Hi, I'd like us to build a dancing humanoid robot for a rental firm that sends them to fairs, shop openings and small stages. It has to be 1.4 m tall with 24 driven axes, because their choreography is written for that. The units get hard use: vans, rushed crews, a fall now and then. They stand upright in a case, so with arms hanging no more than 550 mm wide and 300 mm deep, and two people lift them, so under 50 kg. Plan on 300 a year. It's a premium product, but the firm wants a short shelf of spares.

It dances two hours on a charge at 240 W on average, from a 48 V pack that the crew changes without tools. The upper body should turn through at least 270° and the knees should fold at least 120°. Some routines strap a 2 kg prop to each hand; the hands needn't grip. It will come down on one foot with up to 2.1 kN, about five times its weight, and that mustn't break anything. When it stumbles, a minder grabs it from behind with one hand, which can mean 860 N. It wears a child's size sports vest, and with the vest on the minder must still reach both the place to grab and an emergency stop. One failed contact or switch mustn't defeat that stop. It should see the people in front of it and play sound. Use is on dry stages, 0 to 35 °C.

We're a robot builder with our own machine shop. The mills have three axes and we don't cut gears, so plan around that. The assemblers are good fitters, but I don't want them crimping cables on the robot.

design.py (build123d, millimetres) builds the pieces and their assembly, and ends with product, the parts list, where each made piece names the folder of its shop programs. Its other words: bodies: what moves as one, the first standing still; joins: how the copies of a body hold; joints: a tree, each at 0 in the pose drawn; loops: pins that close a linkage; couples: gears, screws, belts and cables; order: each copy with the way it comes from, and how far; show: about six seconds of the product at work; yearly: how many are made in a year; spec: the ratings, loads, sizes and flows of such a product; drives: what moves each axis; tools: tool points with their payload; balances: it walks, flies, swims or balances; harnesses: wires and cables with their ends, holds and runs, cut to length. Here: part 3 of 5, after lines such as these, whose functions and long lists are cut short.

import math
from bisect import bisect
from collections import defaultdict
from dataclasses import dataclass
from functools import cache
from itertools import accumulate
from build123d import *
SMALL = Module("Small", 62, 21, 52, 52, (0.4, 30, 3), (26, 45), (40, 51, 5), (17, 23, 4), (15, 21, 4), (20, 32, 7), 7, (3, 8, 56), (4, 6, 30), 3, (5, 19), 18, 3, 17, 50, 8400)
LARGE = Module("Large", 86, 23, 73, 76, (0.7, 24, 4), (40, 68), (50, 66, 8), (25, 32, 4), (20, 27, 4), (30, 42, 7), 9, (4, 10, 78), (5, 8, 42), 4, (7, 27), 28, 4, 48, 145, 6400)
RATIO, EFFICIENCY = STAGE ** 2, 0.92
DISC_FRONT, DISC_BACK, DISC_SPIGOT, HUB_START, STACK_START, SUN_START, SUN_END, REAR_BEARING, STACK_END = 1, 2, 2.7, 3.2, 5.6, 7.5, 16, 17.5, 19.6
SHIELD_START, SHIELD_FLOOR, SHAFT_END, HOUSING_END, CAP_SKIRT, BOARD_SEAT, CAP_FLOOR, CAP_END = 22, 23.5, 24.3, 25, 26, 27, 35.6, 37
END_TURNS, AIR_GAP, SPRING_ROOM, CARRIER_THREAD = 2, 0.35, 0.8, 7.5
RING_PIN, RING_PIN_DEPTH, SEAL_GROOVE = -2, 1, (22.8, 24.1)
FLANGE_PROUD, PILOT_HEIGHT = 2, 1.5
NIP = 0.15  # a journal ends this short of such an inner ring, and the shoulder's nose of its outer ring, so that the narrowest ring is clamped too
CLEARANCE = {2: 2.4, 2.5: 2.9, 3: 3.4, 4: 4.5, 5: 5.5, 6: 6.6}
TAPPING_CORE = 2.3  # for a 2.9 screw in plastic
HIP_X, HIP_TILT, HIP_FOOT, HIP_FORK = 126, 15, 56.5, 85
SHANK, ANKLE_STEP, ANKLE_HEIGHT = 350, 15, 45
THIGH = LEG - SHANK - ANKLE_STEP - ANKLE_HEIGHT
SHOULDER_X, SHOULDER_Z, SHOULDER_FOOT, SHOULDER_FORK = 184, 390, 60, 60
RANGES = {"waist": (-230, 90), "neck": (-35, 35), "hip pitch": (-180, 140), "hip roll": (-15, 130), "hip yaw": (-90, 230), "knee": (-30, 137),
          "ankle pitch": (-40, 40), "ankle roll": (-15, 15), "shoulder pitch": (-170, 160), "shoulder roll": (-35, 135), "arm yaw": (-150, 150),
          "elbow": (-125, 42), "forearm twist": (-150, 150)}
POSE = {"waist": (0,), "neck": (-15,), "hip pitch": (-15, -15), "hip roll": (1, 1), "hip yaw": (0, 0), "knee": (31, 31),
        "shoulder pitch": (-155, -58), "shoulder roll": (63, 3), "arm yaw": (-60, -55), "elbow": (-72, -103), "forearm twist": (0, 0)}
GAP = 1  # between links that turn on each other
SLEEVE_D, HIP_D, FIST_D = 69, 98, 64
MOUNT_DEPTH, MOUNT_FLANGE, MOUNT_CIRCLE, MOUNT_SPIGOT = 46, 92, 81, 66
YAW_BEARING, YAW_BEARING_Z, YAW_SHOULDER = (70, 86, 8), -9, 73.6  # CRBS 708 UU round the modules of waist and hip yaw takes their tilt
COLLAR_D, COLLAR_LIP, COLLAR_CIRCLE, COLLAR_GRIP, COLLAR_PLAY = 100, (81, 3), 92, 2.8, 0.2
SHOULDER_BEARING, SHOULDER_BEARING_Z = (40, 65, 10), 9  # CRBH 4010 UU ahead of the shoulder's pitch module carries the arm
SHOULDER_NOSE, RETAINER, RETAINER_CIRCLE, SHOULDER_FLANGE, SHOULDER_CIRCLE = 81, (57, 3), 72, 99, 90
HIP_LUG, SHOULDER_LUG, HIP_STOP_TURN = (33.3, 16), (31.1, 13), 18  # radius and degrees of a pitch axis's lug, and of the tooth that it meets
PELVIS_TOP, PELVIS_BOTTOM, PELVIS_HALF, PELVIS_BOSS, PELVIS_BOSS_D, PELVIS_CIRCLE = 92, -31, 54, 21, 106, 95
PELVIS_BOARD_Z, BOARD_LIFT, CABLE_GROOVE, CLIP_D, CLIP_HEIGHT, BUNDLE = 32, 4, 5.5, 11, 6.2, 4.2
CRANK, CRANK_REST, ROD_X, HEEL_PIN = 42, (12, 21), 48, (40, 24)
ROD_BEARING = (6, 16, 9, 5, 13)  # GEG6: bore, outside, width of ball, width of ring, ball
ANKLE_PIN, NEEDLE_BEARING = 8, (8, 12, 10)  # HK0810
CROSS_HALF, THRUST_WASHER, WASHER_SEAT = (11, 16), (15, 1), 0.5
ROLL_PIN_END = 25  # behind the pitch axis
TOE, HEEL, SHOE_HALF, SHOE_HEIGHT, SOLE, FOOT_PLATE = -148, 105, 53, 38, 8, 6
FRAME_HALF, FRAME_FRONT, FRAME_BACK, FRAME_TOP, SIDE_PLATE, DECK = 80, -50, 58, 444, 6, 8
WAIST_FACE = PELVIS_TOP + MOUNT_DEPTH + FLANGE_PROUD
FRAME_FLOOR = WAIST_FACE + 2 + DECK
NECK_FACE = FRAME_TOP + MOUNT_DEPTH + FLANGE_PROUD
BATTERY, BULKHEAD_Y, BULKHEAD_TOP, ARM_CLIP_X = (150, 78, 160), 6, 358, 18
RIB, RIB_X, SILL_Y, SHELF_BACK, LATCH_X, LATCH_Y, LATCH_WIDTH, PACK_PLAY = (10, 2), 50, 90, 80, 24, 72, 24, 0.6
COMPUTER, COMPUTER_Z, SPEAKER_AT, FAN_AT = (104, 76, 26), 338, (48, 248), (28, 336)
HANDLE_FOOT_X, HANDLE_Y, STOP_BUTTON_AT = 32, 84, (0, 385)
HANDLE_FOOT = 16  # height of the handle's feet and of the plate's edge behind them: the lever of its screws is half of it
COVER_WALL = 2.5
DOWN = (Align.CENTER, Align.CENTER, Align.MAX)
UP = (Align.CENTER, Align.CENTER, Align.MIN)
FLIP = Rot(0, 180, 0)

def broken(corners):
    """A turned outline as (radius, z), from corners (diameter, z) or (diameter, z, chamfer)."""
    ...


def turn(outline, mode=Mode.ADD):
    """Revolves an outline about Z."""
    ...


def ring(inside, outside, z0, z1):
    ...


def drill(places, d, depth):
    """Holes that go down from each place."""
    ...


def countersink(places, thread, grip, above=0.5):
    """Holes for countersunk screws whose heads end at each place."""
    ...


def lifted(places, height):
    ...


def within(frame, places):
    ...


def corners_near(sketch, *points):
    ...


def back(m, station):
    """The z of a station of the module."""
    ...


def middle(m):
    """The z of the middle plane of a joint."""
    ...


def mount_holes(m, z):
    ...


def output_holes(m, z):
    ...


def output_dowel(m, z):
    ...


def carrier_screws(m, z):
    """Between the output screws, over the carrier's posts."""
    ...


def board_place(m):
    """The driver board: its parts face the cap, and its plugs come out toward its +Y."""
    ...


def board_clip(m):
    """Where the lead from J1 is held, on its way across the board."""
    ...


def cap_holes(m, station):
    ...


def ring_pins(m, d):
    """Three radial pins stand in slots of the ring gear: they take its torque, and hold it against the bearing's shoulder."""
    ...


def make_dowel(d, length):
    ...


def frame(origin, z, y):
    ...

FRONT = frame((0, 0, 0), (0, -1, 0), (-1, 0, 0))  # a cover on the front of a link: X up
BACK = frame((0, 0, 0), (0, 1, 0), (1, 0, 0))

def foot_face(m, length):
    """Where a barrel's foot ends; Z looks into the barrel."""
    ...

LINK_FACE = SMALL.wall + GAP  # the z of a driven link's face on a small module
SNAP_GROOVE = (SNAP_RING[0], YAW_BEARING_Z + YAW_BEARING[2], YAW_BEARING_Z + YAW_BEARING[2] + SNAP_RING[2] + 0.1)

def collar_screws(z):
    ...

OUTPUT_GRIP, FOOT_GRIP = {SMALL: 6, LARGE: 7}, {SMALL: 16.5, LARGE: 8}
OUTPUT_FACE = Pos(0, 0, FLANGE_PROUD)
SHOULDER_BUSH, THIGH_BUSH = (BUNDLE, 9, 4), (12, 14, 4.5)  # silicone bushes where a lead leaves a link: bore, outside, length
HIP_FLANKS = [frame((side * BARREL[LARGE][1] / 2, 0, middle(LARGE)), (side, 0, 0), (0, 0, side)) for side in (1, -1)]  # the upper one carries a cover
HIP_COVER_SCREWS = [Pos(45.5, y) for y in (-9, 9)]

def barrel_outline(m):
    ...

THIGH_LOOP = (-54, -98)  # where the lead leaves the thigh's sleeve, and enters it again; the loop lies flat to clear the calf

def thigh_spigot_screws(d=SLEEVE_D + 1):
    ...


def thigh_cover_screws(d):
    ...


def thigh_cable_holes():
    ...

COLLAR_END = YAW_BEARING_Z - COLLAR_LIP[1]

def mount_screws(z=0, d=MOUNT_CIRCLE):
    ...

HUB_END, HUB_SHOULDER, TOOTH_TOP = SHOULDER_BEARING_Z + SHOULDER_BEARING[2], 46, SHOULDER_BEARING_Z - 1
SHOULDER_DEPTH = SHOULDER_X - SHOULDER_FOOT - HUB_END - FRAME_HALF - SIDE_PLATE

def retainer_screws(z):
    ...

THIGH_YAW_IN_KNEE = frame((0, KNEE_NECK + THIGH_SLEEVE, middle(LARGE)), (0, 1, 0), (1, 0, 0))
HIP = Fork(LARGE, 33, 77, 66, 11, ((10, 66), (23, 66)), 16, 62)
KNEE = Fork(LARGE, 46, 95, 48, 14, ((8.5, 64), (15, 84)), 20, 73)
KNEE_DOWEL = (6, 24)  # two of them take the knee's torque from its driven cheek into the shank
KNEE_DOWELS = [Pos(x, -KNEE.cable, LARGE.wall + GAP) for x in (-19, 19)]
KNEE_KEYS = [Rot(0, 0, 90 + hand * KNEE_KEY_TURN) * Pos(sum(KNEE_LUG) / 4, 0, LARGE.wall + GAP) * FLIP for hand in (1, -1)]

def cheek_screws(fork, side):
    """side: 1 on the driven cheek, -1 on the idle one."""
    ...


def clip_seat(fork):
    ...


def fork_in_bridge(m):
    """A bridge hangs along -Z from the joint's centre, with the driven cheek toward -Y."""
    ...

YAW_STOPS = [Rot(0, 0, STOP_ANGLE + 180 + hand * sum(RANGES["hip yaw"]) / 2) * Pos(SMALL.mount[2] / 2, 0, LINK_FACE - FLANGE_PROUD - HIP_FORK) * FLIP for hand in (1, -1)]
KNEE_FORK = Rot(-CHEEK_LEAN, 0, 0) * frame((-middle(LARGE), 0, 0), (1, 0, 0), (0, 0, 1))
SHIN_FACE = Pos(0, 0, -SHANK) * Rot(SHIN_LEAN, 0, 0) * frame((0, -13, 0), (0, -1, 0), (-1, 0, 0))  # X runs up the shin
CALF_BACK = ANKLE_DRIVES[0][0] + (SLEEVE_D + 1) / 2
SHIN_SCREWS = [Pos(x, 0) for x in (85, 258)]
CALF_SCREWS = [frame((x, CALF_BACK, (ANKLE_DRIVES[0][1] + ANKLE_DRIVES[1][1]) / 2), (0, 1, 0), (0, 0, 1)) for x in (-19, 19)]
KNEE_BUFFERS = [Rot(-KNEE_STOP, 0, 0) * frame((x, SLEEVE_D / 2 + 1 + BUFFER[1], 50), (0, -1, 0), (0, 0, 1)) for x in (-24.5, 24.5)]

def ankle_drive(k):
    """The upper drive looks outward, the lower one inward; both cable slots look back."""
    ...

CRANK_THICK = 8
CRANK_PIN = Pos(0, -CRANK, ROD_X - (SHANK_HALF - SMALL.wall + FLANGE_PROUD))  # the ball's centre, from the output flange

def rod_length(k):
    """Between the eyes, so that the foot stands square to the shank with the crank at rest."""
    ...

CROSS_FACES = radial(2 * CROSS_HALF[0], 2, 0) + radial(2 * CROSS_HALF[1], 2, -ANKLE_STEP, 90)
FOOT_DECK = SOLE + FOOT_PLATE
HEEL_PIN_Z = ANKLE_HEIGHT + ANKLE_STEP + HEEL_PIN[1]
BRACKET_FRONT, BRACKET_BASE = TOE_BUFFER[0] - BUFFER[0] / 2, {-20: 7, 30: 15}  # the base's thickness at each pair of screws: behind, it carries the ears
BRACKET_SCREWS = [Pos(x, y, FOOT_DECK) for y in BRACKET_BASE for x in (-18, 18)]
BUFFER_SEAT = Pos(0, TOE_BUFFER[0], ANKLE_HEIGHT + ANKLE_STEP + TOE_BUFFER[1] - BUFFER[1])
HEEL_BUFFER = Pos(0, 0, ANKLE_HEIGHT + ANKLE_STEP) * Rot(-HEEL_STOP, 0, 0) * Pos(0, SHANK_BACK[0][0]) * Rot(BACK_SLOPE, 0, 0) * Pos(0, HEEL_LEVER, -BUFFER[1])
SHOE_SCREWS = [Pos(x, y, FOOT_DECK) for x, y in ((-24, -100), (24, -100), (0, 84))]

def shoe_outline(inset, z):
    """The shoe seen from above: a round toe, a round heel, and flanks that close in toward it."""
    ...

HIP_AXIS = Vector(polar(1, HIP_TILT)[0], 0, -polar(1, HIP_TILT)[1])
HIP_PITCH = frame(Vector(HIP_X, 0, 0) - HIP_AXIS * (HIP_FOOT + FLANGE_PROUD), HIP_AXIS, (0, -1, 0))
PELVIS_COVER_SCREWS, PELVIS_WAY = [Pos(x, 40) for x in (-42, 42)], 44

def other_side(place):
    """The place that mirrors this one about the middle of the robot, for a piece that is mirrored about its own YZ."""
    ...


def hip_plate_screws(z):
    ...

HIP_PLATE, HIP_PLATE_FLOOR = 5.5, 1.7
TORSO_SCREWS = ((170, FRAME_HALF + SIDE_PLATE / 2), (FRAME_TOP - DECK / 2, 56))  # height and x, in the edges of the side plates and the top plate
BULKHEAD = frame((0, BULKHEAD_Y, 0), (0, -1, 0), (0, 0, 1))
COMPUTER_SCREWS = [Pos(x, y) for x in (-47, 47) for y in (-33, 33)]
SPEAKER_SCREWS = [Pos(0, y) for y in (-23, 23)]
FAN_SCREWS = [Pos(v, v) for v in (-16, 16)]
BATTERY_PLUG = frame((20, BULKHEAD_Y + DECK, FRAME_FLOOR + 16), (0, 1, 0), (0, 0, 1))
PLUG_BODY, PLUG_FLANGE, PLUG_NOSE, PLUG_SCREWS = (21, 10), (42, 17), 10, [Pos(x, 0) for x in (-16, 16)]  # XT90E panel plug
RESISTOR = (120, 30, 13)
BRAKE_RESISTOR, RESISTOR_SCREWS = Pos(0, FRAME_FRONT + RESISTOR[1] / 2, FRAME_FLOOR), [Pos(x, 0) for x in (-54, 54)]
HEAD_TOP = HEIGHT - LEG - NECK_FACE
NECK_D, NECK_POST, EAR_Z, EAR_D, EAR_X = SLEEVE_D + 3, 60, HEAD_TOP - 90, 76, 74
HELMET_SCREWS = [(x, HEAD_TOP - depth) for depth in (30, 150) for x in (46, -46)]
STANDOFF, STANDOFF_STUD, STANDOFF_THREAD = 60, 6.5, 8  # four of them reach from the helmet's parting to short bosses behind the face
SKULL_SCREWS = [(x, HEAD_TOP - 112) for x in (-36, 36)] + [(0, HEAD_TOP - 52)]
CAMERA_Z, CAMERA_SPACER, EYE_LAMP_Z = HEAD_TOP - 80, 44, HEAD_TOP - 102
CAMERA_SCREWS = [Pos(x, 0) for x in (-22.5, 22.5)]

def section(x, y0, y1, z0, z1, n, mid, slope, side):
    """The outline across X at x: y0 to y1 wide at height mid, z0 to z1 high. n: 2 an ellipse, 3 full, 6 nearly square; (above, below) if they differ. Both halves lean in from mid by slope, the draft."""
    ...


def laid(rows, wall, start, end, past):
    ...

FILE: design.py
def body(rows, wall=0.0, start=None, end=None, side=0, past=1.0, draft=1.5, lean=0):
    """A smooth solid along X through rows (x, y0, y1, z0, z1, n, mid); n and mid may be left off; mid = z0 (a flat bottom) is for solid bodies with square or dome ends only.
    start, end: (depth, "dome", "y", "z" or "flat") closes that end inside the first or last x, round or with an edge radius, and the next row lies further in than depth; None cuts it square and leaves it open.
    With wall: the room inside, which runs past an open end. side: 1 or -1 gives only what lies above or below mid; a room then reaches 1 past it, so that a half shell is the one less the other. lean: the draft of the end faces."""
    first, last = rows[0][0], rows[-1][0]
    rows = [(*r[:6], r[6] - side * bool(wall)) for r in laid(rows, wall, start, end, past)]
    near = [(rows[max(k - 1, 0)], rows[min(k + 1, len(rows) - 1)]) for k in range(len(rows))]
    steep = [min(math.hypot(1, max(abs(b[1] - a[1]), abs(b[2] - a[2])) / (b[0] - a[0])), 4) for a, b in near]
    tilts = [(Axis((r[0], 0, 0), (0, 1, 0)), lean * (first + last - 2 * r[0]) / (last - first)) for r in rows]
    return Solid.make_loft([section(*r, math.tan(math.radians(draft)) * s, side).rotate(*tilt) for r, s, tilt in zip(rows, steep, tilts)])


# ---------------------------------------------------------------- moulded covers
# Each is drawn with its parting on z = 0 and its outside toward +Z; the lofted ones run along X.

@dataclass
class Shell:
    skin: Solid
    room: Solid
    bosses: list  # stand in the room
    openings: list  # seen from outside: windows, screw wells, trimmed ends
    notches: list  # in the rim, seen from inside


def cover(shell):
    with BuildPart() as hollow:
        add(shell.room)
        for boss in shell.bosses:
            add(boss, mode=Mode.SUBTRACT)
    with BuildPart() as part:
        add(shell.skin)
        for cut in (hollow.part, *shell.openings, *shell.notches):
            add(cut, mode=Mode.SUBTRACT)
    return part.part


def taper(x, y, z, radius, height=120, draft=1):
    """A round body with draft that widens upward from (x, y, z)."""
    return Solid.make_cone(radius, radius + height * math.tan(math.radians(draft)), height, Plane((x, y, z)))


def screw_wells(seats, radius=3.6, hole=CLEARANCE[3]):
    """Bosses, and the wells in them, for screws that hold a cover on seats (x, y, z) of the link under it."""
    wells = [taper(x, y, z + WELL_FLOOR, radius) + Solid.make_cylinder(hole / 2, WELL_FLOOR, Plane((x, y, z))) for x, y, z in seats]
    return [taper(*at, radius + 1.8) for at in seats], wells


def window(x, y, length, width, radius, floor=3, height=130, draft=1.5):
    """An opening with draft."""
    grow = 2 * height * math.tan(math.radians(draft))
    with BuildPart() as cut:
        for z, more in ((floor, 0), (floor + height, grow)):
            with BuildSketch(Plane.XY.offset(z)), Locations((x, y)):
                RectangleRounded(length + more, width + more, radius + more / 2)
        loft()
    return cut.part


def seam_blade(start, end, floor):
    """The blade of a groove between two points of a cover's plan."""
    (x0, y0), (x1, y1) = start, end
    blade = window(0, 0, math.dist(start, end), 0.4, 0.1, floor, 100, 0.6)
    return Pos((x0 + x1) / 2, (y0 + y1) / 2) * Rot(0, 0, math.degrees(math.atan2(y1 - y0, x1 - x0))) * blade


def trim(x, way, lean=3):
    """All that lies beyond x, behind a face that leans inward."""
    return Solid.make_box(200, 400, 300, Plane((0, -200, -20))).moved(Pos(x, 0) * Rot(0, 0, 90 - 90 * way) * Rot(0, -lean, 0))


def across(x, radius, y0=-200, y1=200):
    """A round notch whose axis lies in the parting, along Y."""
    return Solid.make_cylinder(radius, y1 - y0, Plane((x, y0, 0), (0, 0, -1), (0, 1, 0)))


def rim_slot(x, width, height):
    """A vent in both rims; the other half's completes it."""
    with BuildPart() as cut:
        with BuildSketch(Plane.XZ) as slot, Locations((x, -1)):
            Trapezoid(width, height + 1, 88.5, align=(Align.CENTER, Align.MIN))
            fillet(slot.vertices().group_by(Axis.Y)[-1], 1)
        extrude(amount=200, both=True)
    return cut.part


def along(x0, x1, radius):
    return Solid.make_cylinder(radius, x1 - x0, Plane((x0, 0, 0), (0, 0, -1), (1, 0, 0)))


def rows_of(table, column=0):
    """Rows for body() from a table of (x, half width, fullness, height, ...)."""
    return [(x, -half, half, -heights[column], heights[column], n, 0) for x, half, n, *heights in table]


def half_shell(rows, wall=COVER_WALL, **ends):
    """The skin, and the room under it."""
    return [body(rows, w, side=1, **ends) for w in (0, wall)]


WELL_FLOOR, END_DRAFT = 2, 2

# Height, half width, fullness, depth of the front, depth of the back
TORSO = [(96, 86, 3.8, 56, 72), (103, 95, 3.8, 64, 81), (115, 102.5, 3.9, 71, 89), (135, 109, 4, 76, 95), (200, 117, 4, 86, 98), (280, 126, 3.7, 99, 99),
         (340, 132, 3.4, 104, 98), (385, 133, 3.2, 100, 94), (410, 133, 3.2, 92, 88), (435, 126, 3.1, 78, 78), (452, 111, 3, 65, 66), (464, 88, 2.7, 54, 56), (471, 62, 2.4, 46, 47)]
TORSO_ENDS = {"start": (1, "flat"), "end": (1, "flat"), "lean": END_DRAFT}
HELMET = [(HEAD_TOP - depth, *rest) for depth, *rest in (
    (190, 43, 2.3, 64, 42), (176, 50, 2.3, 80, 44), (160, 60, 2.3, 94, 48), (134, 72, 2.4, 106, 58), (107, 79, 2.5, 112, 69), (81, 80, 2.5, 114, 72), (0, 78, 2.4, 112, 70))]
CROWN, VISOR_ROOT, SENSOR_BAND = 62, 46, (20, 96)
CROWN_SEAM, CHIN_LIP = ((58, 64), (11, 32)), (80, 166, 142)  # depth and x of both ends; radius, depth of its lowest point and of its ends
THIGH_FLUTE, SHIN_VENTS, RELIEF = (-133, 56, 16), (230, 242), 0.6  # height, length and width; heights; how deep seams and flutes are, and how high the lip
THIGH_SKIN = [(-THIGH - 6, 47, 3.6, 57, 41), (-THIGH + 12, 47, 3.6, 59, 41), (-THIGH + 40, 46, 3.2, 53, 41), (-THIGH + 75, 44, 2.7, 45, 41),
              (-THIGH + 125, 45, 2.5, 44, 41), (-HIP_FORK - 20, 47, 2.4, 46, 44), (-HIP_FORK + 6, 48, 2.4, 47, 46)]
SHIN = [(45, 18, 2.6, 9), (80, 25, 2.6, 15), (130, 32, 2.8, 21), (200, 33, 3, 20), (250, 33, 3, 15), (292, 32, 3, 9)]
CALF = [(-262, 27, 3.5, 16), (-255, 32.5, 3.7, 22.5), (-245, 35.5, 4.2, 28), (-230, 37, 5, 33), (-190, 37.5, 5, 37), (-150, 37.5, 5, 37), (-90, 37, 5, 34)]
HIP_COVER = [(6, 20, 4, 16.5), (20, 22, 4, 19), (36, 23, 4, 20), (52, 23, 4, 19)]
SIDE_VENTS, PELVIS_SEAM = range(300, 337, 9), 52
CALF_PARTING, PELVIS_COVER, STOP_BUTTON_Y = 30, 27, 82
VEST, HEM, ARMHOLE, NECKLINE = (0.15, 0.8), 112, (285, 104), (428, 360)  # air under the cloth and its thickness; heights; the armhole's y


def torso_shell(column, depths):
    skin, room = half_shell(rows_of(TORSO, column), **TORSO_ENDS)
    bosses, wells = screw_wells([(z, way * x, depth) for (z, x), depth in zip(TORSO_SCREWS, depths) for way in (1, -1)])
    notches = [across(SHOULDER_Z, SHOULDER_NOSE / 2 + 1), along(80, 110, MOUNT_FLANGE / 2 + 3), along(450, 480, SLEEVE_D / 2 + 2.5)]
    return Shell(skin, room, bosses, wells, notches + [rim_slot(z, 4, 22) for z in SIDE_VENTS])


def chest_shell():
    shell = torso_shell(0, (-FRAME_FRONT, -FRAME_FRONT))
    shell.openings += [window(SPEAKER_AT[1] + 9 * k, way * SPEAKER_AT[0], 3, 30, 1.4, 75, 40) for way in (1, -1) for k in (-1, 0, 1)]
    return shell


def back_shell():
    shell = torso_shell(1, (FRAME_BACK, -FRAME_FRONT))
    bosses, wells = screw_wells([(*STOP_BUTTON_AT[::-1], STOP_BUTTON_Y - WELL_FLOOR)], 13, 16.2)
    shell.bosses += bosses
    shell.openings += [*wells, window(FRAME_FLOOR + BATTERY[2] / 2 + 5, 0, BATTERY[2] + 28, BATTERY[0] + 1, 4, 45)]
    shell.openings += [window(FAN_AT[1] + 4 + 9 * k, way * 45, 3, 50, 1.4, 65, 40) for way in (1, -1) for k in range(3)]
    shell.openings += [taper(FRAME_TOP - DECK / 2, way * HANDLE_FOOT_X, 55, HANDLE_FOOT / 2 + 0.5) for way in (1, -1)]
    return shell


def visor_window(gap):
    """The visor's outline from the side; it widens forward, so that the visor seats in the helmet."""
    with BuildPart() as cut:
        with BuildSketch(Plane.XZ) as outline:
            corners = [(HEAD_TOP - depth, z) for depth, z in ((126, VISOR_ROOT), (55, VISOR_ROOT), (50, 140), (188, 140))]
            Polygon(*corners, align=None)
            fillet(corners_near(outline, corners[0]), 30)
            fillet(corners_near(outline, corners[1]), 8)
            if gap:
                offset(amount=-gap)
        extrude(amount=120, both=True)
    return cut.part

def helmet_shell(column, nape=3):
    skin, room = half_shell(rows_of(HELMET, column), end=(CROWN, "dome"))
    return Shell(skin, room, [], [trim(HELMET[0][0] + 2, -1, nape)], [across(EAR_Z, EAR_D / 2, 55), across(EAR_Z, EAR_D / 2, -200, -55)])


def face_shell():
    shell, (radius, low, ends) = helmet_shell(0), CHIN_LIP
    floor, under, over = (body(rows_of(HELMET), wall, side=1, end=(CROWN, "dome")) for wall in (0.8 * COVER_WALL, RELIEF, -RELIEF))
    shell.skin += over & (Solid.make_cone(radius + 1, radius - 1, 60, Plane((HEAD_TOP - low + radius, 0, VISOR_ROOT))) - trim(HEAD_TOP - ends + 4, 1))
    shell.openings += [visor_window(0), *(seam_blade(*[(HEAD_TOP - depth, way * x) for depth, x in CROWN_SEAM], 20) - under for way in (1, -1))]
    shell.bosses = [taper(z, x, STANDOFF, 2.9, draft=0.5) for x, z in HELMET_SCREWS]
    shell.notches += [Solid.make_cone(TAPPING_CORE / 2 + 0.05, TAPPING_CORE / 2 - 0.1, 16, Plane((z, x, STANDOFF - 1))) & floor for x, z in HELMET_SCREWS]  # cored down to the skin
    return shell


def skull_shell():
    shell = helmet_shell(1, 36)
    shell.bosses, wells = screw_wells([(z, x, 4) for x, z in SKULL_SCREWS] + [(z, x, 0) for x, z in HELMET_SCREWS])
    shell.openings += wells
    return shell


def visor_shell():
    shell = helmet_shell(0)
    band = window(CAMERA_Z, 0, *SENSOR_BAND, 9, 80, 40) - body(rows_of(HELMET), RELIEF / 2, side=1, end=(CROWN, "dome"))
    return Shell(shell.skin & visor_window(0.05), shell.room, [], [band], [])


def vest_shell(column, neckline):
    """One panel of the ready-made vest, as it lies stretched round the torso's covers."""
    skin, room = (body(rows_of(TORSO, column), -air, side=1, **TORSO_ENDS) for air in (sum(VEST), VEST[0]))
    with BuildPart() as holes:
        with BuildSketch(Plane.XY.offset(-5)):
            with Locations(*[(ARMHOLE[0] + 150, way * (ARMHOLE[1] + 75)) for way in (1, -1)]):
                SlotOverall(300, 150)
            with Locations((TORSO[-1][0], 0)):
                Ellipse(TORSO[-1][0] - neckline, 73)
            with Locations((HEM, 0)):
                Rectangle(50, 300, align=(Align.MAX, Align.CENTER))
        extrude(amount=130)
    return Shell(skin.split(Plane.XY), room, [], list(holes.solids()), [])


def thigh_shell(column, low):
    skin, room = half_shell(rows_of(THIGH_SKIN, column))
    top = -HIP_FORK - FLANGE_PROUD
    bosses, wells = screw_wells([(top + p.position.Z, 0, (SLEEVE_D + 1) / 2) for p in thigh_cover_screws(1)[::2]])
    return Shell(skin, room, bosses, [*wells, trim(top + COLLAR_END - GAP, 1, 1), trim(low, -1)], [])


def thigh_front_shell():
    shell = thigh_shell(0, -THIGH - 2)
    shell.notches.append(across(-THIGH, HIP_D / 2 + 3))
    shell.openings.append(window(THIGH_FLUTE[0], 0, *THIGH_FLUTE[1:], 7, 38, 20) - body(rows_of(THIGH_SKIN), RELIEF, side=1))
    return shell


def thigh_back_shell():
    shell = thigh_shell(1, -THIGH + 68)
    shell.openings.append(window(sum(THIGH_LOOP) / 2 - HIP_FORK - FLANGE_PROUD, 0, THIGH_LOOP[0] - THIGH_LOOP[1] + 12, 12, 5.5, 30))
    return shell


def hip_shell():
    """A hump that sits astride the barrel and the flank of its foot."""
    skin, room = half_shell(rows_of(HIP_COVER), 2, end=(5, "flat"), lean=END_DRAFT)
    with BuildPart() as saddle:
        extrude(barrel_outline(LARGE), back(LARGE, CAP_END) - LARGE.wall)
    bosses, wells = screw_wells([tuple(p.position) for p in HIP_COVER_SCREWS], 3.2)
    end = trim(HIP_COVER[0][0] + 2, -1)
    return Shell(skin, room, bosses, [*wells, end], [(HIP_FLANKS[0].inverse() * saddle.part).split(Plane.XY) - end])


def shin_shell():
    skin, room = half_shell(rows_of(SHIN), 2, start=(12, "dome"), end=(6, "flat"))
    bosses, wells = screw_wells([(p.position.X, 0, 0) for p in SHIN_SCREWS])
    return Shell(skin, room, bosses, wells + [window(x, 0, 3, 32, 1, 6, 20) for x in SHIN_VENTS], [])


def calf_shell():
    skin, room = half_shell(rows_of(CALF), 2, start=(1, "flat"), lean=END_DRAFT)
    bosses, wells = screw_wells([(p.position.Z, p.position.X, CALF_BACK - CALF_PARTING) for p in CALF_SCREWS])
    return Shell(skin, room, bosses, [*wells, trim(-107, 1, 47)], [])


def instep_shell():
    steps = ((0, 0), (0, 2), (2, 7), (9, 12), (24, 17))
    skin, room = (Solid.make_loft([shoe_outline(inset + w, z - w * (z > 0) * min(z / 12, 1) - (w and not z)).wire() for inset, z in steps], True)
                        for w in (0, COVER_WALL))
    bosses, wells = screw_wells([(p.position.X, p.position.Y, FOOT_DECK - SHOE_HEIGHT) for p in SHOE_SCREWS])
    legs = [boss.split(Plane.XY, Keep.BOTTOM) for boss in bosses]
    return Shell(skin + legs, room, bosses, [*wells, window(0, 10, 52, 100, 10, 1), window(0, HEEL_PIN[0], 2 * ROD_X - 7, 18, 1, 1)], [])


def pelvis_shell(seam=True):
    def facets(w):
        with BuildPart() as solid:
            for z, half, low, high in ((-bool(w), 56, -36, 82), (12 - w / 2, 55.5, -35, 81), (PELVIS_COVER - w, 49, -10, 64)):
                with BuildSketch(Plane.XY.offset(z)) as outline:
                    Polygon((6 - half + w, low + w), (half - 6 - w, low + w), (half - w, high - w), (w - half, high - w), align=None)
                    fillet(outline.vertices(), 8 - w)
            loft(ruled=True)
        return solid.part

    skin, room = (facets(w) for w in (0, COVER_WALL))
    bosses, wells = screw_wells([tuple(p.position) for p in PELVIS_COVER_SCREWS])
    return Shell(skin, room, bosses, wells + [window(0, PELVIS_SEAM, 130, 0.8, 0.2, 13, 20) - facets(0.6)] * seam, [])


TAIL_LAMP, TAIL_LAMP_Z = (50, 10), 30


def tail_shell():
    shell = pelvis_shell(seam=False)
    shell.openings.append(window(0, TAIL_LAMP_Z, *TAIL_LAMP, 3, 22))
    return shell


def make_chest_cover():
    return cover(chest_shell())


def make_back_cover():
    return cover(back_shell())


def make_helmet_front():
    return cover(face_shell())


def make_helmet_back():
    return cover(skull_shell())


def make_visor():
    return cover(visor_shell())


def make_vest_front():
    return cover(vest_shell(0, NECKLINE[0]))


def make_vest_back():
    return cover(vest_shell(1, NECKLINE[1]))


def make_thigh_front_cover():
    return cover(thigh_front_shell())


def make_thigh_back_cover():
    return cover(thigh_back_shell())


def make_hip_cover():
    return cover(hip_shell())


def make_shin_cover():
    return cover(shin_shell())


def make_calf_cover():
    return cover(calf_shell())


def make_instep_cover():
    return cover(instep_shell())


def make_pelvis_front_cover():
    return cover(pelvis_shell())


def make_pelvis_back_cover():
    return cover(tail_shell())


# ---------------------------------------------------------------- bought units

BATTERY_PLACE = Pos(0, BULKHEAD_Y + DECK, FRAME_FLOOR)
LATCH_ROOT, LATCH_THICK, LATCH_BARB, LATCH_ROOM = 24, 2.5, 3, 6
UNIT_EAR, CAMERA = 3, (90, 25, 25)


def make_tapping_screw():
    with BuildPart() as part:
        turn(broken([(0, -9.5), (0.6, -9.5), (2.9, -7.2), (2.9, 0), (5.5, 0), (5.5, 2.4, 1), (0, 2.4)]))
        with Locations((0, 0, 2.4)), PolarLocations(0, 2, 0, 180):
            Box(3, 0.6, 1.4, align=DOWN, mode=Mode.SUBTRACT)
    return part.part


def make_battery():
    """Slides in from the back on two ribs, onto its plug, until both latches click; either holds it. The thumbs free them, and the fingers pull in the pocket."""
    width, depth, height = BATTERY
    catch, plug = LATCH_Y - BATTERY_PLACE.position.Y, Plane(BATTERY_PLACE.inverse() * BATTERY_PLUG)
    with BuildPart() as part:
        Box(width, depth, height, align=(Align.CENTER, Align.MIN, Align.MIN))
        fillet(part.edges().filter_by(Axis.Z).group_by(Axis.Y)[-1], 16)
        chamfer(part.faces().sort_by(Axis.Y)[0].edges(), 3)
        with BuildSketch(), Locations((-RIB_X, depth / 2), (RIB_X, depth / 2)):
            SlotOverall(depth - 8, RIB[0], rotation=90)
        extrude(amount=-RIB[1])
        for x in (-LATCH_X, LATCH_X):
            with Locations((x, LATCH_ROOT, height)):
                Box(LATCH_WIDTH + 2, depth, LATCH_THICK + LATCH_ROOM, align=(Align.CENTER, Align.MIN, Align.MAX), mode=Mode.SUBTRACT)
                Box(LATCH_WIDTH, depth - LATCH_ROOT, LATCH_THICK, align=(Align.CENTER, Align.MIN, Align.MAX))
            with BuildSketch(Plane.YZ.offset(x)):
                Polygon((catch - 8, height), (catch, height), (catch, height + LATCH_BARB), (catch - 1.5, height + LATCH_BARB), align=None)
            extrude(amount=LATCH_WIDTH / 2, both=True)
        with BuildSketch(Plane.YZ):  # the pocket, undercut for the fingertips
            Polygon((depth - 22, 14), (depth, 14), (depth, 40), (depth - 5, 40), (depth - 5, 54), (depth - 22, 54), align=None)
        extrude(amount=40, both=True, mode=Mode.SUBTRACT)
        for (long, wide), deep in ((PLUG_FLANGE, UNIT_EAR), (PLUG_BODY, UNIT_EAR + PLUG_NOSE)):
            with BuildSketch(plug):
                RectangleRounded(long + 0.6, wide + 0.6, 2)
            extrude(amount=deep + 0.2, mode=Mode.SUBTRACT)
        for x, d, deep in ((-30, 8, 12), (30, 14, 1)):  # charging socket and power button
            drill([frame((x, depth, height - 30), (0, 1, 0), (0, 0, 1))], d, deep)
    return part.part


def make_battery_plug_flange():
    """The panel plug that the pack slides onto: its flange lies on the pack's side of the bulkhead."""
    with BuildPart() as part:
        with BuildSketch(Plane.XY.offset(-DECK)):
            RectangleRounded(*PLUG_BODY, 2)
        extrude(amount=DECK + UNIT_EAR + PLUG_NOSE)
        chamfer(part.faces().sort_by(Axis.Z)[-1].edges(), 1)
        with BuildSketch():
            RectangleRounded(*PLUG_FLANGE, 3)
        extrude(amount=UNIT_EAR)
        countersink(lifted(PLUG_SCREWS, UNIT_EAR), 3, UNIT_EAR)
    return part.part


def make_brake_resistor():
    with BuildPart() as part:
        Box(*RESISTOR[:2], 2, align=UP)
        Box(RESISTOR[0] - 24, *RESISTOR[1:], align=UP)
        chamfer(part.faces().sort_by(Axis.Z)[-1].edges().filter_by(Axis.X), 2)
        drill(lifted(RESISTOR_SCREWS, 2), CLEARANCE[4], 2)
    return part.part


def cable_bush(bore, d, length):
    with BuildPart() as part:
        ring(bore, d, 0.6 - length, 0.6)
    return part.part


def make_shoulder_bush():
    return cable_bush(*SHOULDER_BUSH)


def make_thigh_bush():
    return cable_bush(*THIGH_BUSH)


def make_ankle_pitch_pin():
    return make_dowel(ANKLE_PIN, 40)


def make_ankle_roll_pin():
    return make_dowel(ANKLE_PIN, 50)


def make_computer():
    with BuildPart() as part:
        with BuildSketch():
            RectangleRounded(*COMPUTER[:2], 4)
        extrude(amount=UNIT_EAR)
        Box(COMPUTER[0] - 20, *COMPUTER[1:], align=UP)
        with Locations((0, 0, COMPUTER[2])), GridLocations(7, 0, 11, 1):
            Box(4.5, COMPUTER[1], 9, align=DOWN, mode=Mode.SUBTRACT)
        drill(lifted(COMPUTER_SCREWS, UNIT_EAR), CLEARANCE[3], UNIT_EAR)
    return part.part


def make_speaker():
    with BuildPart() as part:
        with BuildSketch():
            SlotOverall(54, 12, rotation=90)
        extrude(amount=UNIT_EAR)
        turn(broken([(0, 0), (36, 0), (36, 16, 1), (31, 16), (12, 11), (0, 13)]))
        drill(lifted(SPEAKER_SCREWS, UNIT_EAR), CLEARANCE[3], UNIT_EAR)
    return part.part


def make_fan():
    """Frame, hub and blades as one piece"""
    with BuildPart() as part:
        with BuildSketch():
            RectangleRounded(40, 40, 4)
            Circle(18.5, mode=Mode.SUBTRACT)
            Circle(9)
        extrude(amount=10)
        with Locations((0, 0, 5)), PolarLocations(13.5, 7):
            Box(11, 0.8, 8, rotation=(35, 0, 0))
        drill(lifted(FAN_SCREWS, 10), CLEARANCE[3], 10)
    return part.part


def make_camera():
    with BuildPart() as part:
        with BuildSketch():
            SlotOverall(*CAMERA[:2])
        extrude(amount=CAMERA[2])
        drill([Pos(x, 0, CAMERA[2]) for x in (-32, -11, 18, 32)], 9, 1)
        drill([p * FLIP for p in CAMERA_SCREWS], 3, 4)
    return part.part


def make_camera_spacer():
    with BuildPart() as part:
        ring(4, 8, 0, CAMERA_SPACER)
    return part.part


def make_helmet_standoff():
    with BuildPart() as part:
        with BuildSketch():
            RegularPolygon(2.75, 6, major_radius=False)
        extrude(amount=STANDOFF)
        turn(broken([(0, STANDOFF), (2.9, STANDOFF), (2.9, STANDOFF + STANDOFF_STUD, 0.5), (0, STANDOFF + STANDOFF_STUD)]))
        drill([FLIP], 3, STANDOFF_THREAD)
    return part.part


TIE_MOUNT = (9.5, 3.5)
TRUNK_TIES = [BULKHEAD * Pos(0, z) * Rot(0, 0, 180) for z in (WAIST_FACE + 38, 350)]  # the trunk's CAN, the stop button's lead
PELVIS_TIE = frame((PELVIS_WAY / 2, 5.5 - PELVIS_HALF, PELVIS_BOARD_Z - 6), (-1, 0, 0), (0, -1, 0))  # the trunk's CAN


def make_tie_mount():
    """The lead runs along Y."""
    with BuildPart() as part:
        Box(TIE_MOUNT[0], TIE_MOUNT[0], 1, align=UP)
        Box(3, 6, TIE_MOUNT[1], align=UP)
        with Locations((0, 0, 1)):
            Box(3, 3.2, 1.5, align=UP, mode=Mode.SUBTRACT)
    return part.part


def make_eye_lamp():
    with BuildPart() as part:
        with BuildSketch():
            SlotOverall(60, 10)
        extrude(amount=6)
    return part.part


def make_tail_lamp():
    """The lens stands in the cover's window, the rim is bonded behind it."""
    with BuildPart() as part:
        for more, height in ((-0.2, COVER_WALL), (6, -5)):
            with BuildSketch():
                RectangleRounded(TAIL_LAMP[0] + more, TAIL_LAMP[1] + more, 3)
            extrude(amount=height)
    return part.part


def make_stop_button():
    """For a 16 mm panel hole; its head stands out of the back, in the vest's neckline."""
    with BuildPart() as part:
        turn(broken([(0, -24), (15, -24), (15, -12), (16, -12), (16, 0), (19, 0), (19, 13), (24, 13), (24, 19, 2), (0, 20)]))
    return part.part


def make_stop_button_nut():
    with BuildPart() as part:
        with BuildSketch():
            RegularPolygon(9.5, 6, major_radius=False)
            Circle(8, mode=Mode.SUBTRACT)
        extrude(amount=-3)
    return part.part


# ---------------------------------------------------------------- the robot put together

PLACES, BODIES = defaultdict(list), defaultdict(list, pelvis=[])
JOINS, JOINTS, COUPLES, LOOPS, DRIVES, TOOLS, HARNESSES = [], [], [], [], [], [], []
SCREW_KINDS = {"ISO4762": "Cap screw", "ISO7380": "Button screw", "ISO10642": "Countersunk screw"}
STANDARD_PARTS = {}


def point(place, *at):
    return [round(v, 4) for v in (place * Pos(*at or (0, 0, 0))).position]


def way(place, *along):
    return [round(v, 6) for v in ((place * Pos(*along or (0, 0, 1))).position - place.position).normalized()]


def register(piece, body, place):
    PLACES[piece].append(place)
    BODIES[body].append(f"{piece}-{len(PLACES[piece])}")
    return BODIES[body][-1]


def join(how, first, *others):
    JOINS.extend([other, first, how] for other in others)


class Bench:
    """A sub-assembly and its steps. Pieces come along the Z of their place: from above if the travel is positive."""

    def __init__(self, name, body):
        self.name, self.body, self.steps = name, body, []

    def step(self, copies, place=None, travel=0):
        self.steps.append({"put": copies, "from": way(place, 0, 0, travel), "travel": abs(travel)} if travel else {"put": copies})

    def put(self, piece, place, travel=0, body=None, along=None):
        copy = register(piece, body or self.body, place)
        self.step([copy], along or place, travel)
        return copy

    def put_all(self, piece, places, travel, body=None):
        """Copies that come the same way go in at one step."""
        batches = defaultdict(list)
        for place in places:
            batches[tuple(round(v, 3) for v in way(place))].append(place)
        copies = []
        for batch in batches.values():
            self.step([register(piece, body or self.body, place) for place in batch], batch[0], travel)
            copies += self.steps[-1]["put"]
        return copies

    def screws(self, standard, thread, length, places, body=None, travel=0):
        """Every screw in metal is set with threadlocker, which isn't listed as a join"""
        name = f"{SCREW_KINDS[standard]} M{thread}x{length}"
        STANDARD_PARTS[name] = {"bought": f"{standard} M{thread}x{length}", "finish": "blackened steel"}
        return self.put_all(name, places, travel or length + 8, body)

    def dowel(self, d, length, place, body=None):
        name = f"Dowel {d}x{length}"
        STANDARD_PARTS[name] = {"bought": f"ISO2338 {d}x{length}"}
        return self.put(name, place, length + 10, body)

    def bearing(self, name, place, travel, inner_body, outer_body):
        rings = [register(f"{name} inner ring", inner_body, place), register(f"{name} outer ring", outer_body, place)]
        self.step(rings, place, travel)
        return rings

    def saddle(self, on, face, body=None):
        """Bonds a clip on a face of a copy, and gives the hold of a lead that runs along the face's Y."""
        place = face * Pos(0, 0, CLIP_HEIGHT) * FLIP
        join("glue", on, self.put("Cable clip", place, -15, body))
        return {"by": self.last(), "at": point(place, 0, 0, BUNDLE / 2), "along": way(place, 0, 1, 0)}

    def tie(self, on, face):
        """The same with a tie mount, for a thin lead."""
        join("glue", on, self.put("Tie mount", face, 10))
        return {"tie": self.last(), "at": point(face, 0, 0, TIE_MOUNT[1] + 1), "along": way(face, 0, 1, 0)}

    def last(self):
        return self.steps[-1]["put"][0]

    def take(self, other, place=None, travel=0):
        self.steps.append({"group": other.name, "steps": other.steps})
        self.step([f"@{other.name}"], place, travel)


class Drive(Bench):
    """A joint module, built on its own bench. fixed and output: the body and the frame of its housing and of its flange. clipped: a lead goes from J1 through the axis."""

    def __init__(self, name, m, fixed, output, dowel_length=0, clipped=False):
        super().__init__(f"{name} module", fixed[0])
        self.joint, self.m, self.place, (self.driven, self.turned) = name, m, fixed[1], output
        self.face, self.rotor = self.turned * OUTPUT_FACE, f"{name} rotor"
        size, here = m.name, self.place
        station = lambda s: here * Pos(0, 0, back(m, s))

        case = self.put(f"{size} housing", here)
        self.put(f"{size} shim", here * Pos(0, 0, -m.main_bearing[2]), 20)
        out = Bench(f"{name} output", self.driven)
        self.flange = out.put(f"{size} flange", self.turned)
        main = out.bearing(f"{size} main bearing", here * Pos(0, 0, -m.main_bearing[2]), -20, self.driven, self.body)
        tube = out.put(f"{size} cable tube", self.turned, -40)
        dowel = out.dowel(m.dowel, dowel_length or 4 * m.dowel, self.turned * output_dowel(m, NIP - m.main_bearing[2])[0])
        self.take(out, here, 60)
        self.planets = self.put(f"{size} carrier", self.turned, -55, self.driven)
        self.screws("ISO10642", m.mount[0], 4 * m.mount[0], within(self.turned, carrier_screws(m, FLANGE_PROUD)), self.driven)
        gear = self.put(f"{size} ring gear", here, -50)
        pins = [self.dowel(m.dowel, m.dowel + 2, place) for place in lifted(within(here, ring_pins(m, m.gear_d)), -RING_PIN_DEPTH)]

        rotor = Bench(self.rotor, self.rotor)
        shaft = rotor.put(f"{size} rotor shaft", here)
        self.sun = rotor.put(f"{size} sun", here, 20)
        front = rotor.bearing(f"{size} front bearing", station(HUB_START + m.front_bearing[2]), -25, self.rotor, self.body)
        self.magnets = rotor.put(f"{size} magnet ring", here, -30)

        motor = Bench(f"{name} motor", self.body)
        end_shield = motor.put(f"{size} shield", here)
        motor.put(f"{size} O-ring", station(sum(SEAL_GROOVE) / 2), 25)
        self.stator = motor.put(f"{size} stator", here, 35)
        motor.take(rotor, here, 30)
        motor.put(f"{size} wave washer", station(REAR_BEARING - SPRING_ROOM / 2), -15)
        rear = motor.bearing(f"{size} rotor bearing", station(REAR_BEARING + m.rotor_bearing[2]), -15, self.rotor, self.body)
        rotor_ring = motor.put(f"{size} rotor encoder ring", here, -15, self.rotor)
        self.take(motor, here, -45)

        output_ring = self.put(f"{size} output encoder ring", self.turned, -15, self.driven)
        self.put(f"{size} tube bush", here * board_place(m), 15)
        filler = self.put(f"{size} gap filler", here * board_place(m))
        self.steps[-1]["in_place"] = "poured"
        self.board = self.put(f"{size} driver board", here * board_place(m), 15)
        if clipped:
            self.hold = self.saddle(self.board, here * board_place(m) * board_clip(m))

        join("press", case, *pins, main[1])  # the link's front wall clamps the bearing against its shoulder
        join("glue", case, gear)  # slip fits with retaining compound
        join("glue", end_shield, self.stator, front[1], filler)
        join("press", shaft, front[0], rear[0], self.sun)
        join("glue", shaft, self.magnets, rotor_ring)
        join("press", self.flange, main[0], dowel)
        join("glue", tube, self.flange, output_ring)
        join("solder", self.board, self.stator)

    def axis(self, limits, hand=1, carried=False):
        """Lists the joint, its rotor and its ratings. carried: the housing rides on the link that moves."""
        on, moves = (self.driven, self.body) if carried else (self.body, self.driven)
        line = {"type": "hinge", "at": point(self.place), "axis": way(self.place, 0, 0, hand)}
        JOINTS.append({"name": self.joint, "on": on, "moves": moves, **line, "range": [round(v, 1) for v in limits]})
        JOINTS.append({"name": self.rotor, "on": self.body, "moves": self.rotor, **line})
        COUPLES.append({"follows": self.rotor, "drive": self.joint, "ratio": -RATIO if carried else RATIO, "between": [self.sun, self.planets], "unit": True})
        DRIVES.append({"joint": self.joint, "by": [self.stator, self.magnets], "rated": self.m.rated, "peak": self.m.peak, "speed": 6 * self.m.rpm / RATIO})
        return self

    def close(self, bench, piece="cap"):
        """The leads are plugged in, and the cap goes on."""
        self.plugged = bench.last()
        self.cap = bench.put(f"{self.m.name} {piece}", self.place, -25, self.body)
        bench.screws("ISO4762", 2.5, 12, within(self.place, cap_holes(self.m, CAP_END - 5)), self.body)

    def slide_into(self, bench, closed=True, wall=0):
        """Goes into its link from behind, and is screwed to the front wall. A closed module brings its leads along."""
        m = self.m
        if closed:
            self.close(self)
        if m is SMALL:
            join("press", self.link, bench.put("Output seal", self.place * Pos(0, 0, 0.4), -150, self.body))
        bench.take(self, self.place, -150)
        bench.screws("ISO10642", m.mount[0], 2 * m.mount[0] + 4, within(self.place, mount_holes(m, wall or m.wall)), self.body)

    def bolt_on(self, bench, travel=0, grip=0, length=0):
        m, grip = self.m, grip or OUTPUT_GRIP[self.m]
        return bench.screws("ISO4762", m.output[0], length or grip + m.main_bearing[2] + 1, within(self.face, output_holes(m, grip)), self.driven, travel)

    def bolt_inside(self, bench, barrel, length, hub=0):
        """The screws come in through the barrel's bore."""
        self.bolt_on(bench, grip=hub + FOOT_GRIP[self.m], length=length)
        step = bench.steps[-1]
        step["path"] = [[round(step["travel"] * v, 4) for v in step.pop("from")], [round(-70 * v, 4) for v in way(barrel)]]
        del step["travel"]

    def in_mount(self, bench, piece="Module mount"):
        """Goes into a mount, and with it onto a plate."""
        pot = Bench(f"{self.joint} drive", self.body)
        self.link = pot.put(piece, self.place)
        self.slide_into(pot)
        bench.take(pot, self.place, 40)
        bench.screws("ISO4762", 4, 10, within(self.place, mount_screws(5 - MOUNT_DEPTH)), self.body, 60)

    def in_shoulder(self, bench):
        """Goes into the shoulder's mount, gets the hub with the arm's bearing, and goes onto the side plate."""
        pot, hub, seat_place = Bench(f"{self.joint} drive", self.body), Bench(f"{self.joint} hub", self.driven), self.place * Pos(0, 0, SHOULDER_BEARING_Z)
        self.link = pot.put("Shoulder mount", self.place)
        self.slide_into(pot)
        pot.put("Shoulder shim", seat_place, 25)
        journal = hub.put("Shoulder hub", self.turned)
        inner, outer = hub.bearing("Shoulder bearing", seat_place, 20, self.driven, self.body)
        pot.take(hub, self.place, 30)
        pot.put("Shoulder retainer", self.place * Pos(0, 0, HUB_END), 15)
        pot.screws("ISO10642", 3, 10, within(self.place, retainer_screws(HUB_END + RETAINER[1])))
        bench.take(pot, self.place, 50)
        bench.screws("ISO4762", 4, 10, within(self.place, mount_screws(5 - SHOULDER_DEPTH, SHOULDER_CIRCLE)), self.body, 60)
        join("press", journal, inner)
        join("press", self.link, outer)

    def in_collar(self, bench, link):
        """Puts the yaw bearing on the sleeve, and the driven link on both the bearing and the flange."""
        fitting = Bench(f"{self.joint} bearing", self.driven)
        collar = fitting.put("Bearing collar", self.turned)
        fitting.put("Yaw shim", self.place * Pos(0, 0, YAW_BEARING_Z), 20)
        inner, outer = fitting.bearing("Yaw bearing", self.place * Pos(0, 0, YAW_BEARING_Z), 20, self.body, self.driven)
        bench.take(fitting, self.place, 25)
        bench.put("Snap ring", self.place * Pos(0, 0, SNAP_GROOVE[1]), body=self.body)
        bench.steps[-1]["in_place"] = "opened"
        bench.take(link, self.place, 20)
        bench.screws("ISO4762", 3, 10, within(self.turned, collar_screws(LINK_FACE + COLLAR_GRIP)), self.driven, 45)
        self.bolt_on(bench, 45)
        join("press", collar, outer)
        join("glue", self.link, inner)  # a slip fit with retaining compound

    def in_fork(self, bench, kind, fork, limb, key=None):
        """Hangs a limb between two cheeks. key: the place of the stop's key in a knee's driven cheek."""
        if fork is KNEE:
            keyed = Bench(f"{self.joint} cheek", self.driven)
            self.cheek = keyed.put(f"{kind} drive cheek", self.turned)
            join("glue", self.cheek, keyed.put("Stop key", self.turned * key, 20))
            bench.take(keyed, self.turned, 20)
        else:
            self.cheek = bench.put(f"{kind} drive cheek", self.turned, 20, self.driven)
        self.bolt_on(bench)
        bench.take(limb, self.turned * Rot(90, 0, 0), 70)
        bench.screws("ISO4762", 5, fork.screw_length, within(self.turned, cheek_screws(fork, 1)), self.driven)
        if fork is KNEE:
            for place in lifted(within(self.turned, KNEE_DOWELS), fork.thick - KNEE_DOWEL[1]):
                join("press", limb.bone, bench.dowel(*KNEE_DOWEL, place, self.driven))
        self.close(bench, "idler cap")
        self.clip = bench.put("Cable clip", self.turned * clip_seat(fork), 15, self.driven)
        hub = self.place * Pos(0, 0, back(self.m, CAP_END) - GAP - self.m.idler[2])
        idle_side = Bench(f"{self.joint} idler", self.driven)
        idler = idle_side.put(f"{kind} idler cheek", self.turned)
        _, outer = idle_side.bearing(f"{self.m.name} idler bearing", hub, 15, self.body, self.driven)
        bench.take(idle_side, self.turned, -20)
        bench.screws("ISO4762", 5, fork.screw_length, within(self.turned, cheek_screws(fork, -1)), self.driven)
        join("glue", self.cheek, self.clip)
        join("press", idler, outer)  # the inner ring floats on the cap's hub


def limits(joint, angle):
    return [end - angle for end in RANGES[joint]]


class Side:
    """Turns the frames of a left limb into those of this side."""

    def __init__(self, name, index):
        self.name, self.hand = name, 1 - 2 * index
        self.angle = {joint: angles[index] for joint, angles in POSE.items() if len(angles) == 2}

    def __call__(self, place):
        return place if self.hand > 0 else other_side(place)

    def drive(self, joint, m, trunk, fixed, output, carried=False, **more):
        ends = [(body if body in ("pelvis", "torso") else f"{self.name} {body}", trunk * self(place)) for body, place in (fixed, output)]
        return Drive(f"{self.name} {joint}", m, *ends, **more).axis(limits(joint, self.angle[joint]), self.hand, carried)

    def bench(self, name, body):
        return Bench(f"{self.name} {name}", f"{self.name} {body}")


LEFT, RIGHT = Side("left", 0), Side("right", 1)


def leg_frames(angle):
    """The frames of a left leg's links in the pelvis, and the ankle's pitch and roll that lay the sole flat."""
    hip = Pos(HIP_X, 0, 0) * Location((0, 0, 0), HIP_AXIS, angle["hip pitch"])
    fork = hip * Rot(0, -angle["hip roll"], 0)
    thigh = fork * Rot(0, 0, angle["hip yaw"])
    shank = thigh * Pos(0, 0, -THIGH) * Rot(angle["knee"], 0, 0)
    x, y, z = way(shank.inverse())
    pitch, roll = math.degrees(math.atan2(-y, z)), math.degrees(math.asin(x))
    cross = shank * Pos(0, 0, -SHANK) * Rot(pitch, 0, 0)
    return hip, fork, thigh, shank, cross, foot_frame(cross, roll), pitch, roll


def foot_frame(cross, roll):
    return cross * Pos(0, 0, -ANKLE_STEP) * Rot(0, roll, 0) * Pos(0, 0, -ANKLE_HEIGHT)


def heel_pin(k):
    side = 1 - 2 * k
    return frame((side * ROD_X, HEEL_PIN[0], HEEL_PIN_Z), (side, 0, 0), (0, 0, 1))


def crank_angle(k, pitch, roll):
    """How far ankle drive k is turned for this pitch and roll of the foot."""
    x, y, z = point(ankle_drive(k).inverse() * foot_frame(Pos(0, 0, -SHANK) * Rot(pitch, 0, 0), roll) * heel_pin(k))
    reach, rise = math.hypot(x, y), z - (OUTPUT_FACE * CRANK_PIN).position.Z
    spread = math.acos((CRANK ** 2 + reach ** 2 + rise ** 2 - rod_length(k) ** 2) / (2 * CRANK * reach))
    return min(((math.degrees(math.atan2(y, x) + sign * spread) + 270) % 360 - 180 for sign in (1, -1)), key=abs)


PELVIS = Pos(0, 0, -leg_frames(LEFT.angle)[5].position.Z)
TRUNK = PELVIS * Rot(0, 0, POSE["waist"][0])
HEAD = TRUNK * Pos(0, 0, NECK_FACE) * Rot(0, 0, POSE["neck"][0])


def cover_screws(bench, seats, length=8, travel=0):
    return bench.screws("ISO7380", 3, length, lifted(seats, WELL_FLOOR), travel=travel or 50)

def build_foot(side, cross, foot):
    bench = side.bench("foot", "foot")
    plate = bench.put("Foot plate", foot)
    bracket = bench.put("Ankle bracket", foot, 20)
    for y, thick in BRACKET_BASE.items():
        bench.screws("ISO4762", 5, thick + 5, [foot * p * Pos(0, 0, thick) for p in BRACKET_SCREWS if p.position.Y == y], travel=80)
    join("glue", bracket, *bench.put_all("Buffer", within(foot, (BUFFER_SEAT, HEEL_BUFFER)), 15))
    join("glue", plate, bench.put("Sole", foot, -45))
    joint = side.bench("ankle cross", "ankle cross")
    block = joint.put("Ankle cross", cross)
    seats = within(cross, lifted(CROSS_FACES, -WASHER_SEAT))
    join("press", block, *joint.put_all("Needle bearing", seats, 15))
    joint.put_all("Thrust washer", seats, 10)
    bench.take(joint, foot, 60)
    join("press", bracket, bench.put("Ankle roll pin", foot * frame((0, ROLL_PIN_END, ANKLE_HEIGHT), (0, -1, 0), (0, 0, 1)), 60))
    bench.put("Instep cover", foot * Pos(0, 0, SHOE_HEIGHT), 80)
    cover_screws(bench, within(foot, SHOE_SCREWS), 6)
    return bench


def build_rod(side, bench, k, drive, heel):
    """A rod between the ball on a crank and the ball on the heel."""
    name, top = f"{('outer', 'inner')[k]} rod", drive.face * CRANK_PIN
    run = heel.position - top.position
    across = Vector(way(top, 0, 0, side.hand * (1 - 2 * k)))
    place = Plane(top.position, run, run.cross(across).cross(run)).location
    link, foot = side.bench(name, name), f"{side.name} foot"
    bar = link.put(("Long rod", "Short rod")[k], place)
    for x, ball, body in ((0, top, drive.driven), (rod_length(k), heel, foot)):
        link.step([register("Rod bearing ring", link.body, place * Pos(x, 0)), register("Rod bearing ball", body, ball)], place, 15)
        join("press", bar, link.steps[-1]["put"][0])
    bench.take(link, top, 30)
    bench.screws("ISO4762", 6, 16, lifted([top], ROD_BEARING[2] / 2), drive.driven)
    bench.screws("ISO4762", 6, 20, lifted([heel], ROD_BEARING[2] / 2), foot)
    JOINTS.append({"name": link.body, "type": "ball", "on": drive.driven, "moves": link.body, "at": point(top), "axis": way(place),
                   "range": {"tilt": [-8, 8], "lean": [-8, 8], "turn": [-90, 90]}})
    LOOPS.append({"between": [link.body, foot], "type": "ball", "at": point(heel), "axis": way(heel)})


def build_lower_leg(side, shank, cross, foot, pitch, roll):
    at = lambda place: PELVIS * side(place)
    bench = side.bench("lower leg", "shank")
    bench.bone = bench.put(f"{side.name.title()} shank", at(shank))
    join("glue", bench.bone, *bench.put_all("Buffer", within(at(shank), KNEE_BUFFERS), 15))
    for joint, on, moves, place, along, angle in (("ankle pitch", "shank", "ankle cross", cross, (1, 0, 0), pitch),
                                                  ("ankle roll", "ankle cross", "foot", cross * Pos(0, 0, -ANKLE_STEP), (0, side.hand, 0), roll)):
        JOINTS.append({"name": f"{side.name} {joint}", "type": "hinge", "on": f"{side.name} {on}", "moves": f"{side.name} {moves}",
                       "at": point(at(place)), "axis": way(at(place), *along), "range": [round(v, 1) for v in limits(joint, angle)]})
    bench.drives = []
    for k, name in enumerate(("upper crank", "lower crank")):
        seat_frame, angle = shank * ankle_drive(k), crank_angle(k, pitch, roll)
        drive = Drive(f"{side.name} {name}", SMALL, (bench.body, at(seat_frame)), (f"{side.name} {name}", at(seat_frame * Rot(0, 0, angle))))
        # A crank needs its whole travel only together with the other: the controller keeps the pair within the ankle's ranges.
        ends = [crank_angle(k, p, r) - angle for p in RANGES["ankle pitch"] for r in RANGES["ankle roll"]]
        drive.link = bench.bone
        drive.axis((min(ends), max(ends)), side.hand).slide_into(bench, closed=k == 0)
        bench.put("Crank", drive.face, 20, drive.driven)
        bench.screws("ISO10642", 4, 14, within(drive.face, output_holes(SMALL, CRANK_THICK)), drive.driven)
        bench.drives.append(drive)
    drive.close(bench)
    bench.take(build_foot(side, at(cross), at(foot)), at(shank), -40)
    join("press", bench.bone, bench.put("Ankle pitch pin", at(cross) * frame((-20, 0, 0), (1, 0, 0), (0, 0, 1)), 50))
    for k, drive in enumerate(bench.drives):
        build_rod(side, bench, k, drive, at(foot * heel_pin(k)))
    bench.put("Shin cover", at(shank) * SHIN_FACE, 30)
    cover_screws(bench, within(at(shank) * SHIN_FACE, SHIN_SCREWS))
    return bench


def build_leg(side, robot):
    hip, fork, thigh, shank, cross, foot, *ankle = leg_frames(side.angle)
    at = lambda place: PELVIS * side(place)
    barrel = hip * frame((0, middle(LARGE), 0), (0, -1, 0), -HIP_AXIS)
    yaw_seat = Pos(0, 0, -HIP_FORK - FLANGE_PROUD)
    pitch = side.drive("hip pitch", LARGE, PELVIS, ("pelvis", HIP_PITCH), ("hip", barrel * foot_face(LARGE, HIP_FOOT) * OUTPUT_FACE.inverse()))
    roll = side.drive("hip roll", LARGE, PELVIS, ("hip", barrel), ("hip fork", fork * fork_in_bridge(LARGE)), clipped=True)
    yaw = side.drive("hip yaw", SMALL, PELVIS, ("thigh", thigh * yaw_seat), ("hip fork", fork * yaw_seat), carried=True, clipped=True)
    knee = side.drive("knee", LARGE, PELVIS, ("thigh", thigh * yaw_seat * THIGH_YAW_IN_KNEE.inverse()), ("shank", shank * KNEE_FORK), clipped=True)

    plated = Bench(f"{side.name} hip drive", "pelvis")
    plated.put("Hip plate", pitch.place * Rot(0, 0, HIP_STOP_TURN * (1 - side.hand)))  # one hole further on the right
    pitch.slide_into(plated, wall=HIP_PLATE)
    pitch.hold = plated.saddle(pitch.cap, pitch.place * frame((0, 20, back(LARGE, CAP_END)), (0, 0, -1), (0, -1, 0)))
    robot.take(plated, pitch.place, 80)
    robot.screws("ISO10642", 4, 12, within(pitch.place, hip_plate_screws(HIP_PLATE)))
    hip_barrel = robot.put("Hip barrel", roll.place, 20, roll.body, pitch.place)
    pitch.bolt_inside(robot, roll.place, 16)
    roll.slide_into(robot, closed=False)
    join("glue", hip_barrel, robot.put("Hip ring", roll.place * Pos(0, 0, LARGE.wall - 1.5), 15, roll.body))
    flank = max(within(roll.place, HIP_FLANKS), key=lambda place: place.position.Z)
    robot.put("Hip cover", flank, 25, roll.body)
    robot.screws("ISO7380", 3, 6, lifted(within(flank, HIP_COVER_SCREWS), WELL_FLOOR), roll.body, 25)

    leg = side.bench("leg", "thigh")
    yaw.link = leg.put("Thigh sleeve", yaw.place)
    join("glue", yaw.link, *leg.put_all("Thigh bush", within(yaw.place, thigh_cable_holes()), 15))
    yaw.slide_into(leg)
    bridge = side.bench("hip bridge", "hip fork")
    join("glue", bridge.put("Hip bridge", at(fork)), bridge.put("Stop key", at(fork) * YAW_STOPS[side.hand < 0], 20))
    yaw.in_collar(leg, bridge)
    knee_bench = side.bench("knee", "thigh")
    knee_bench.put("Knee barrel", knee.place)
    knee.slide_into(knee_bench, closed=False)
    leg.take(knee_bench, yaw.place, -30)
    leg.screws("ISO10642", 4, 12, within(yaw.place, thigh_spigot_screws()))
    leg.put("Thigh front cover", at(thigh) * FRONT, 70)
    lower = build_lower_leg(side, shank, cross, foot, *ankle)
    knee.in_fork(leg, "Knee", KNEE, lower, KNEE_KEYS[side.hand < 0])
    leg.put("Thigh back cover", at(thigh) * BACK, 70)
    cover_screws(leg, within(yaw.place, thigh_cover_screws(SLEEVE_D + 1)), 5)
    leg.put("Calf cover", at(shank) * Pos(0, CALF_PARTING) * BACK, 40, lower.body)
    leg.screws("ISO7380", 3, 8, lifted(within(at(shank), CALF_SCREWS), WELL_FLOOR), lower.body, 40)
    roll.in_fork(robot, "Hip", HIP, leg)
    return pitch, roll, yaw, knee, lower
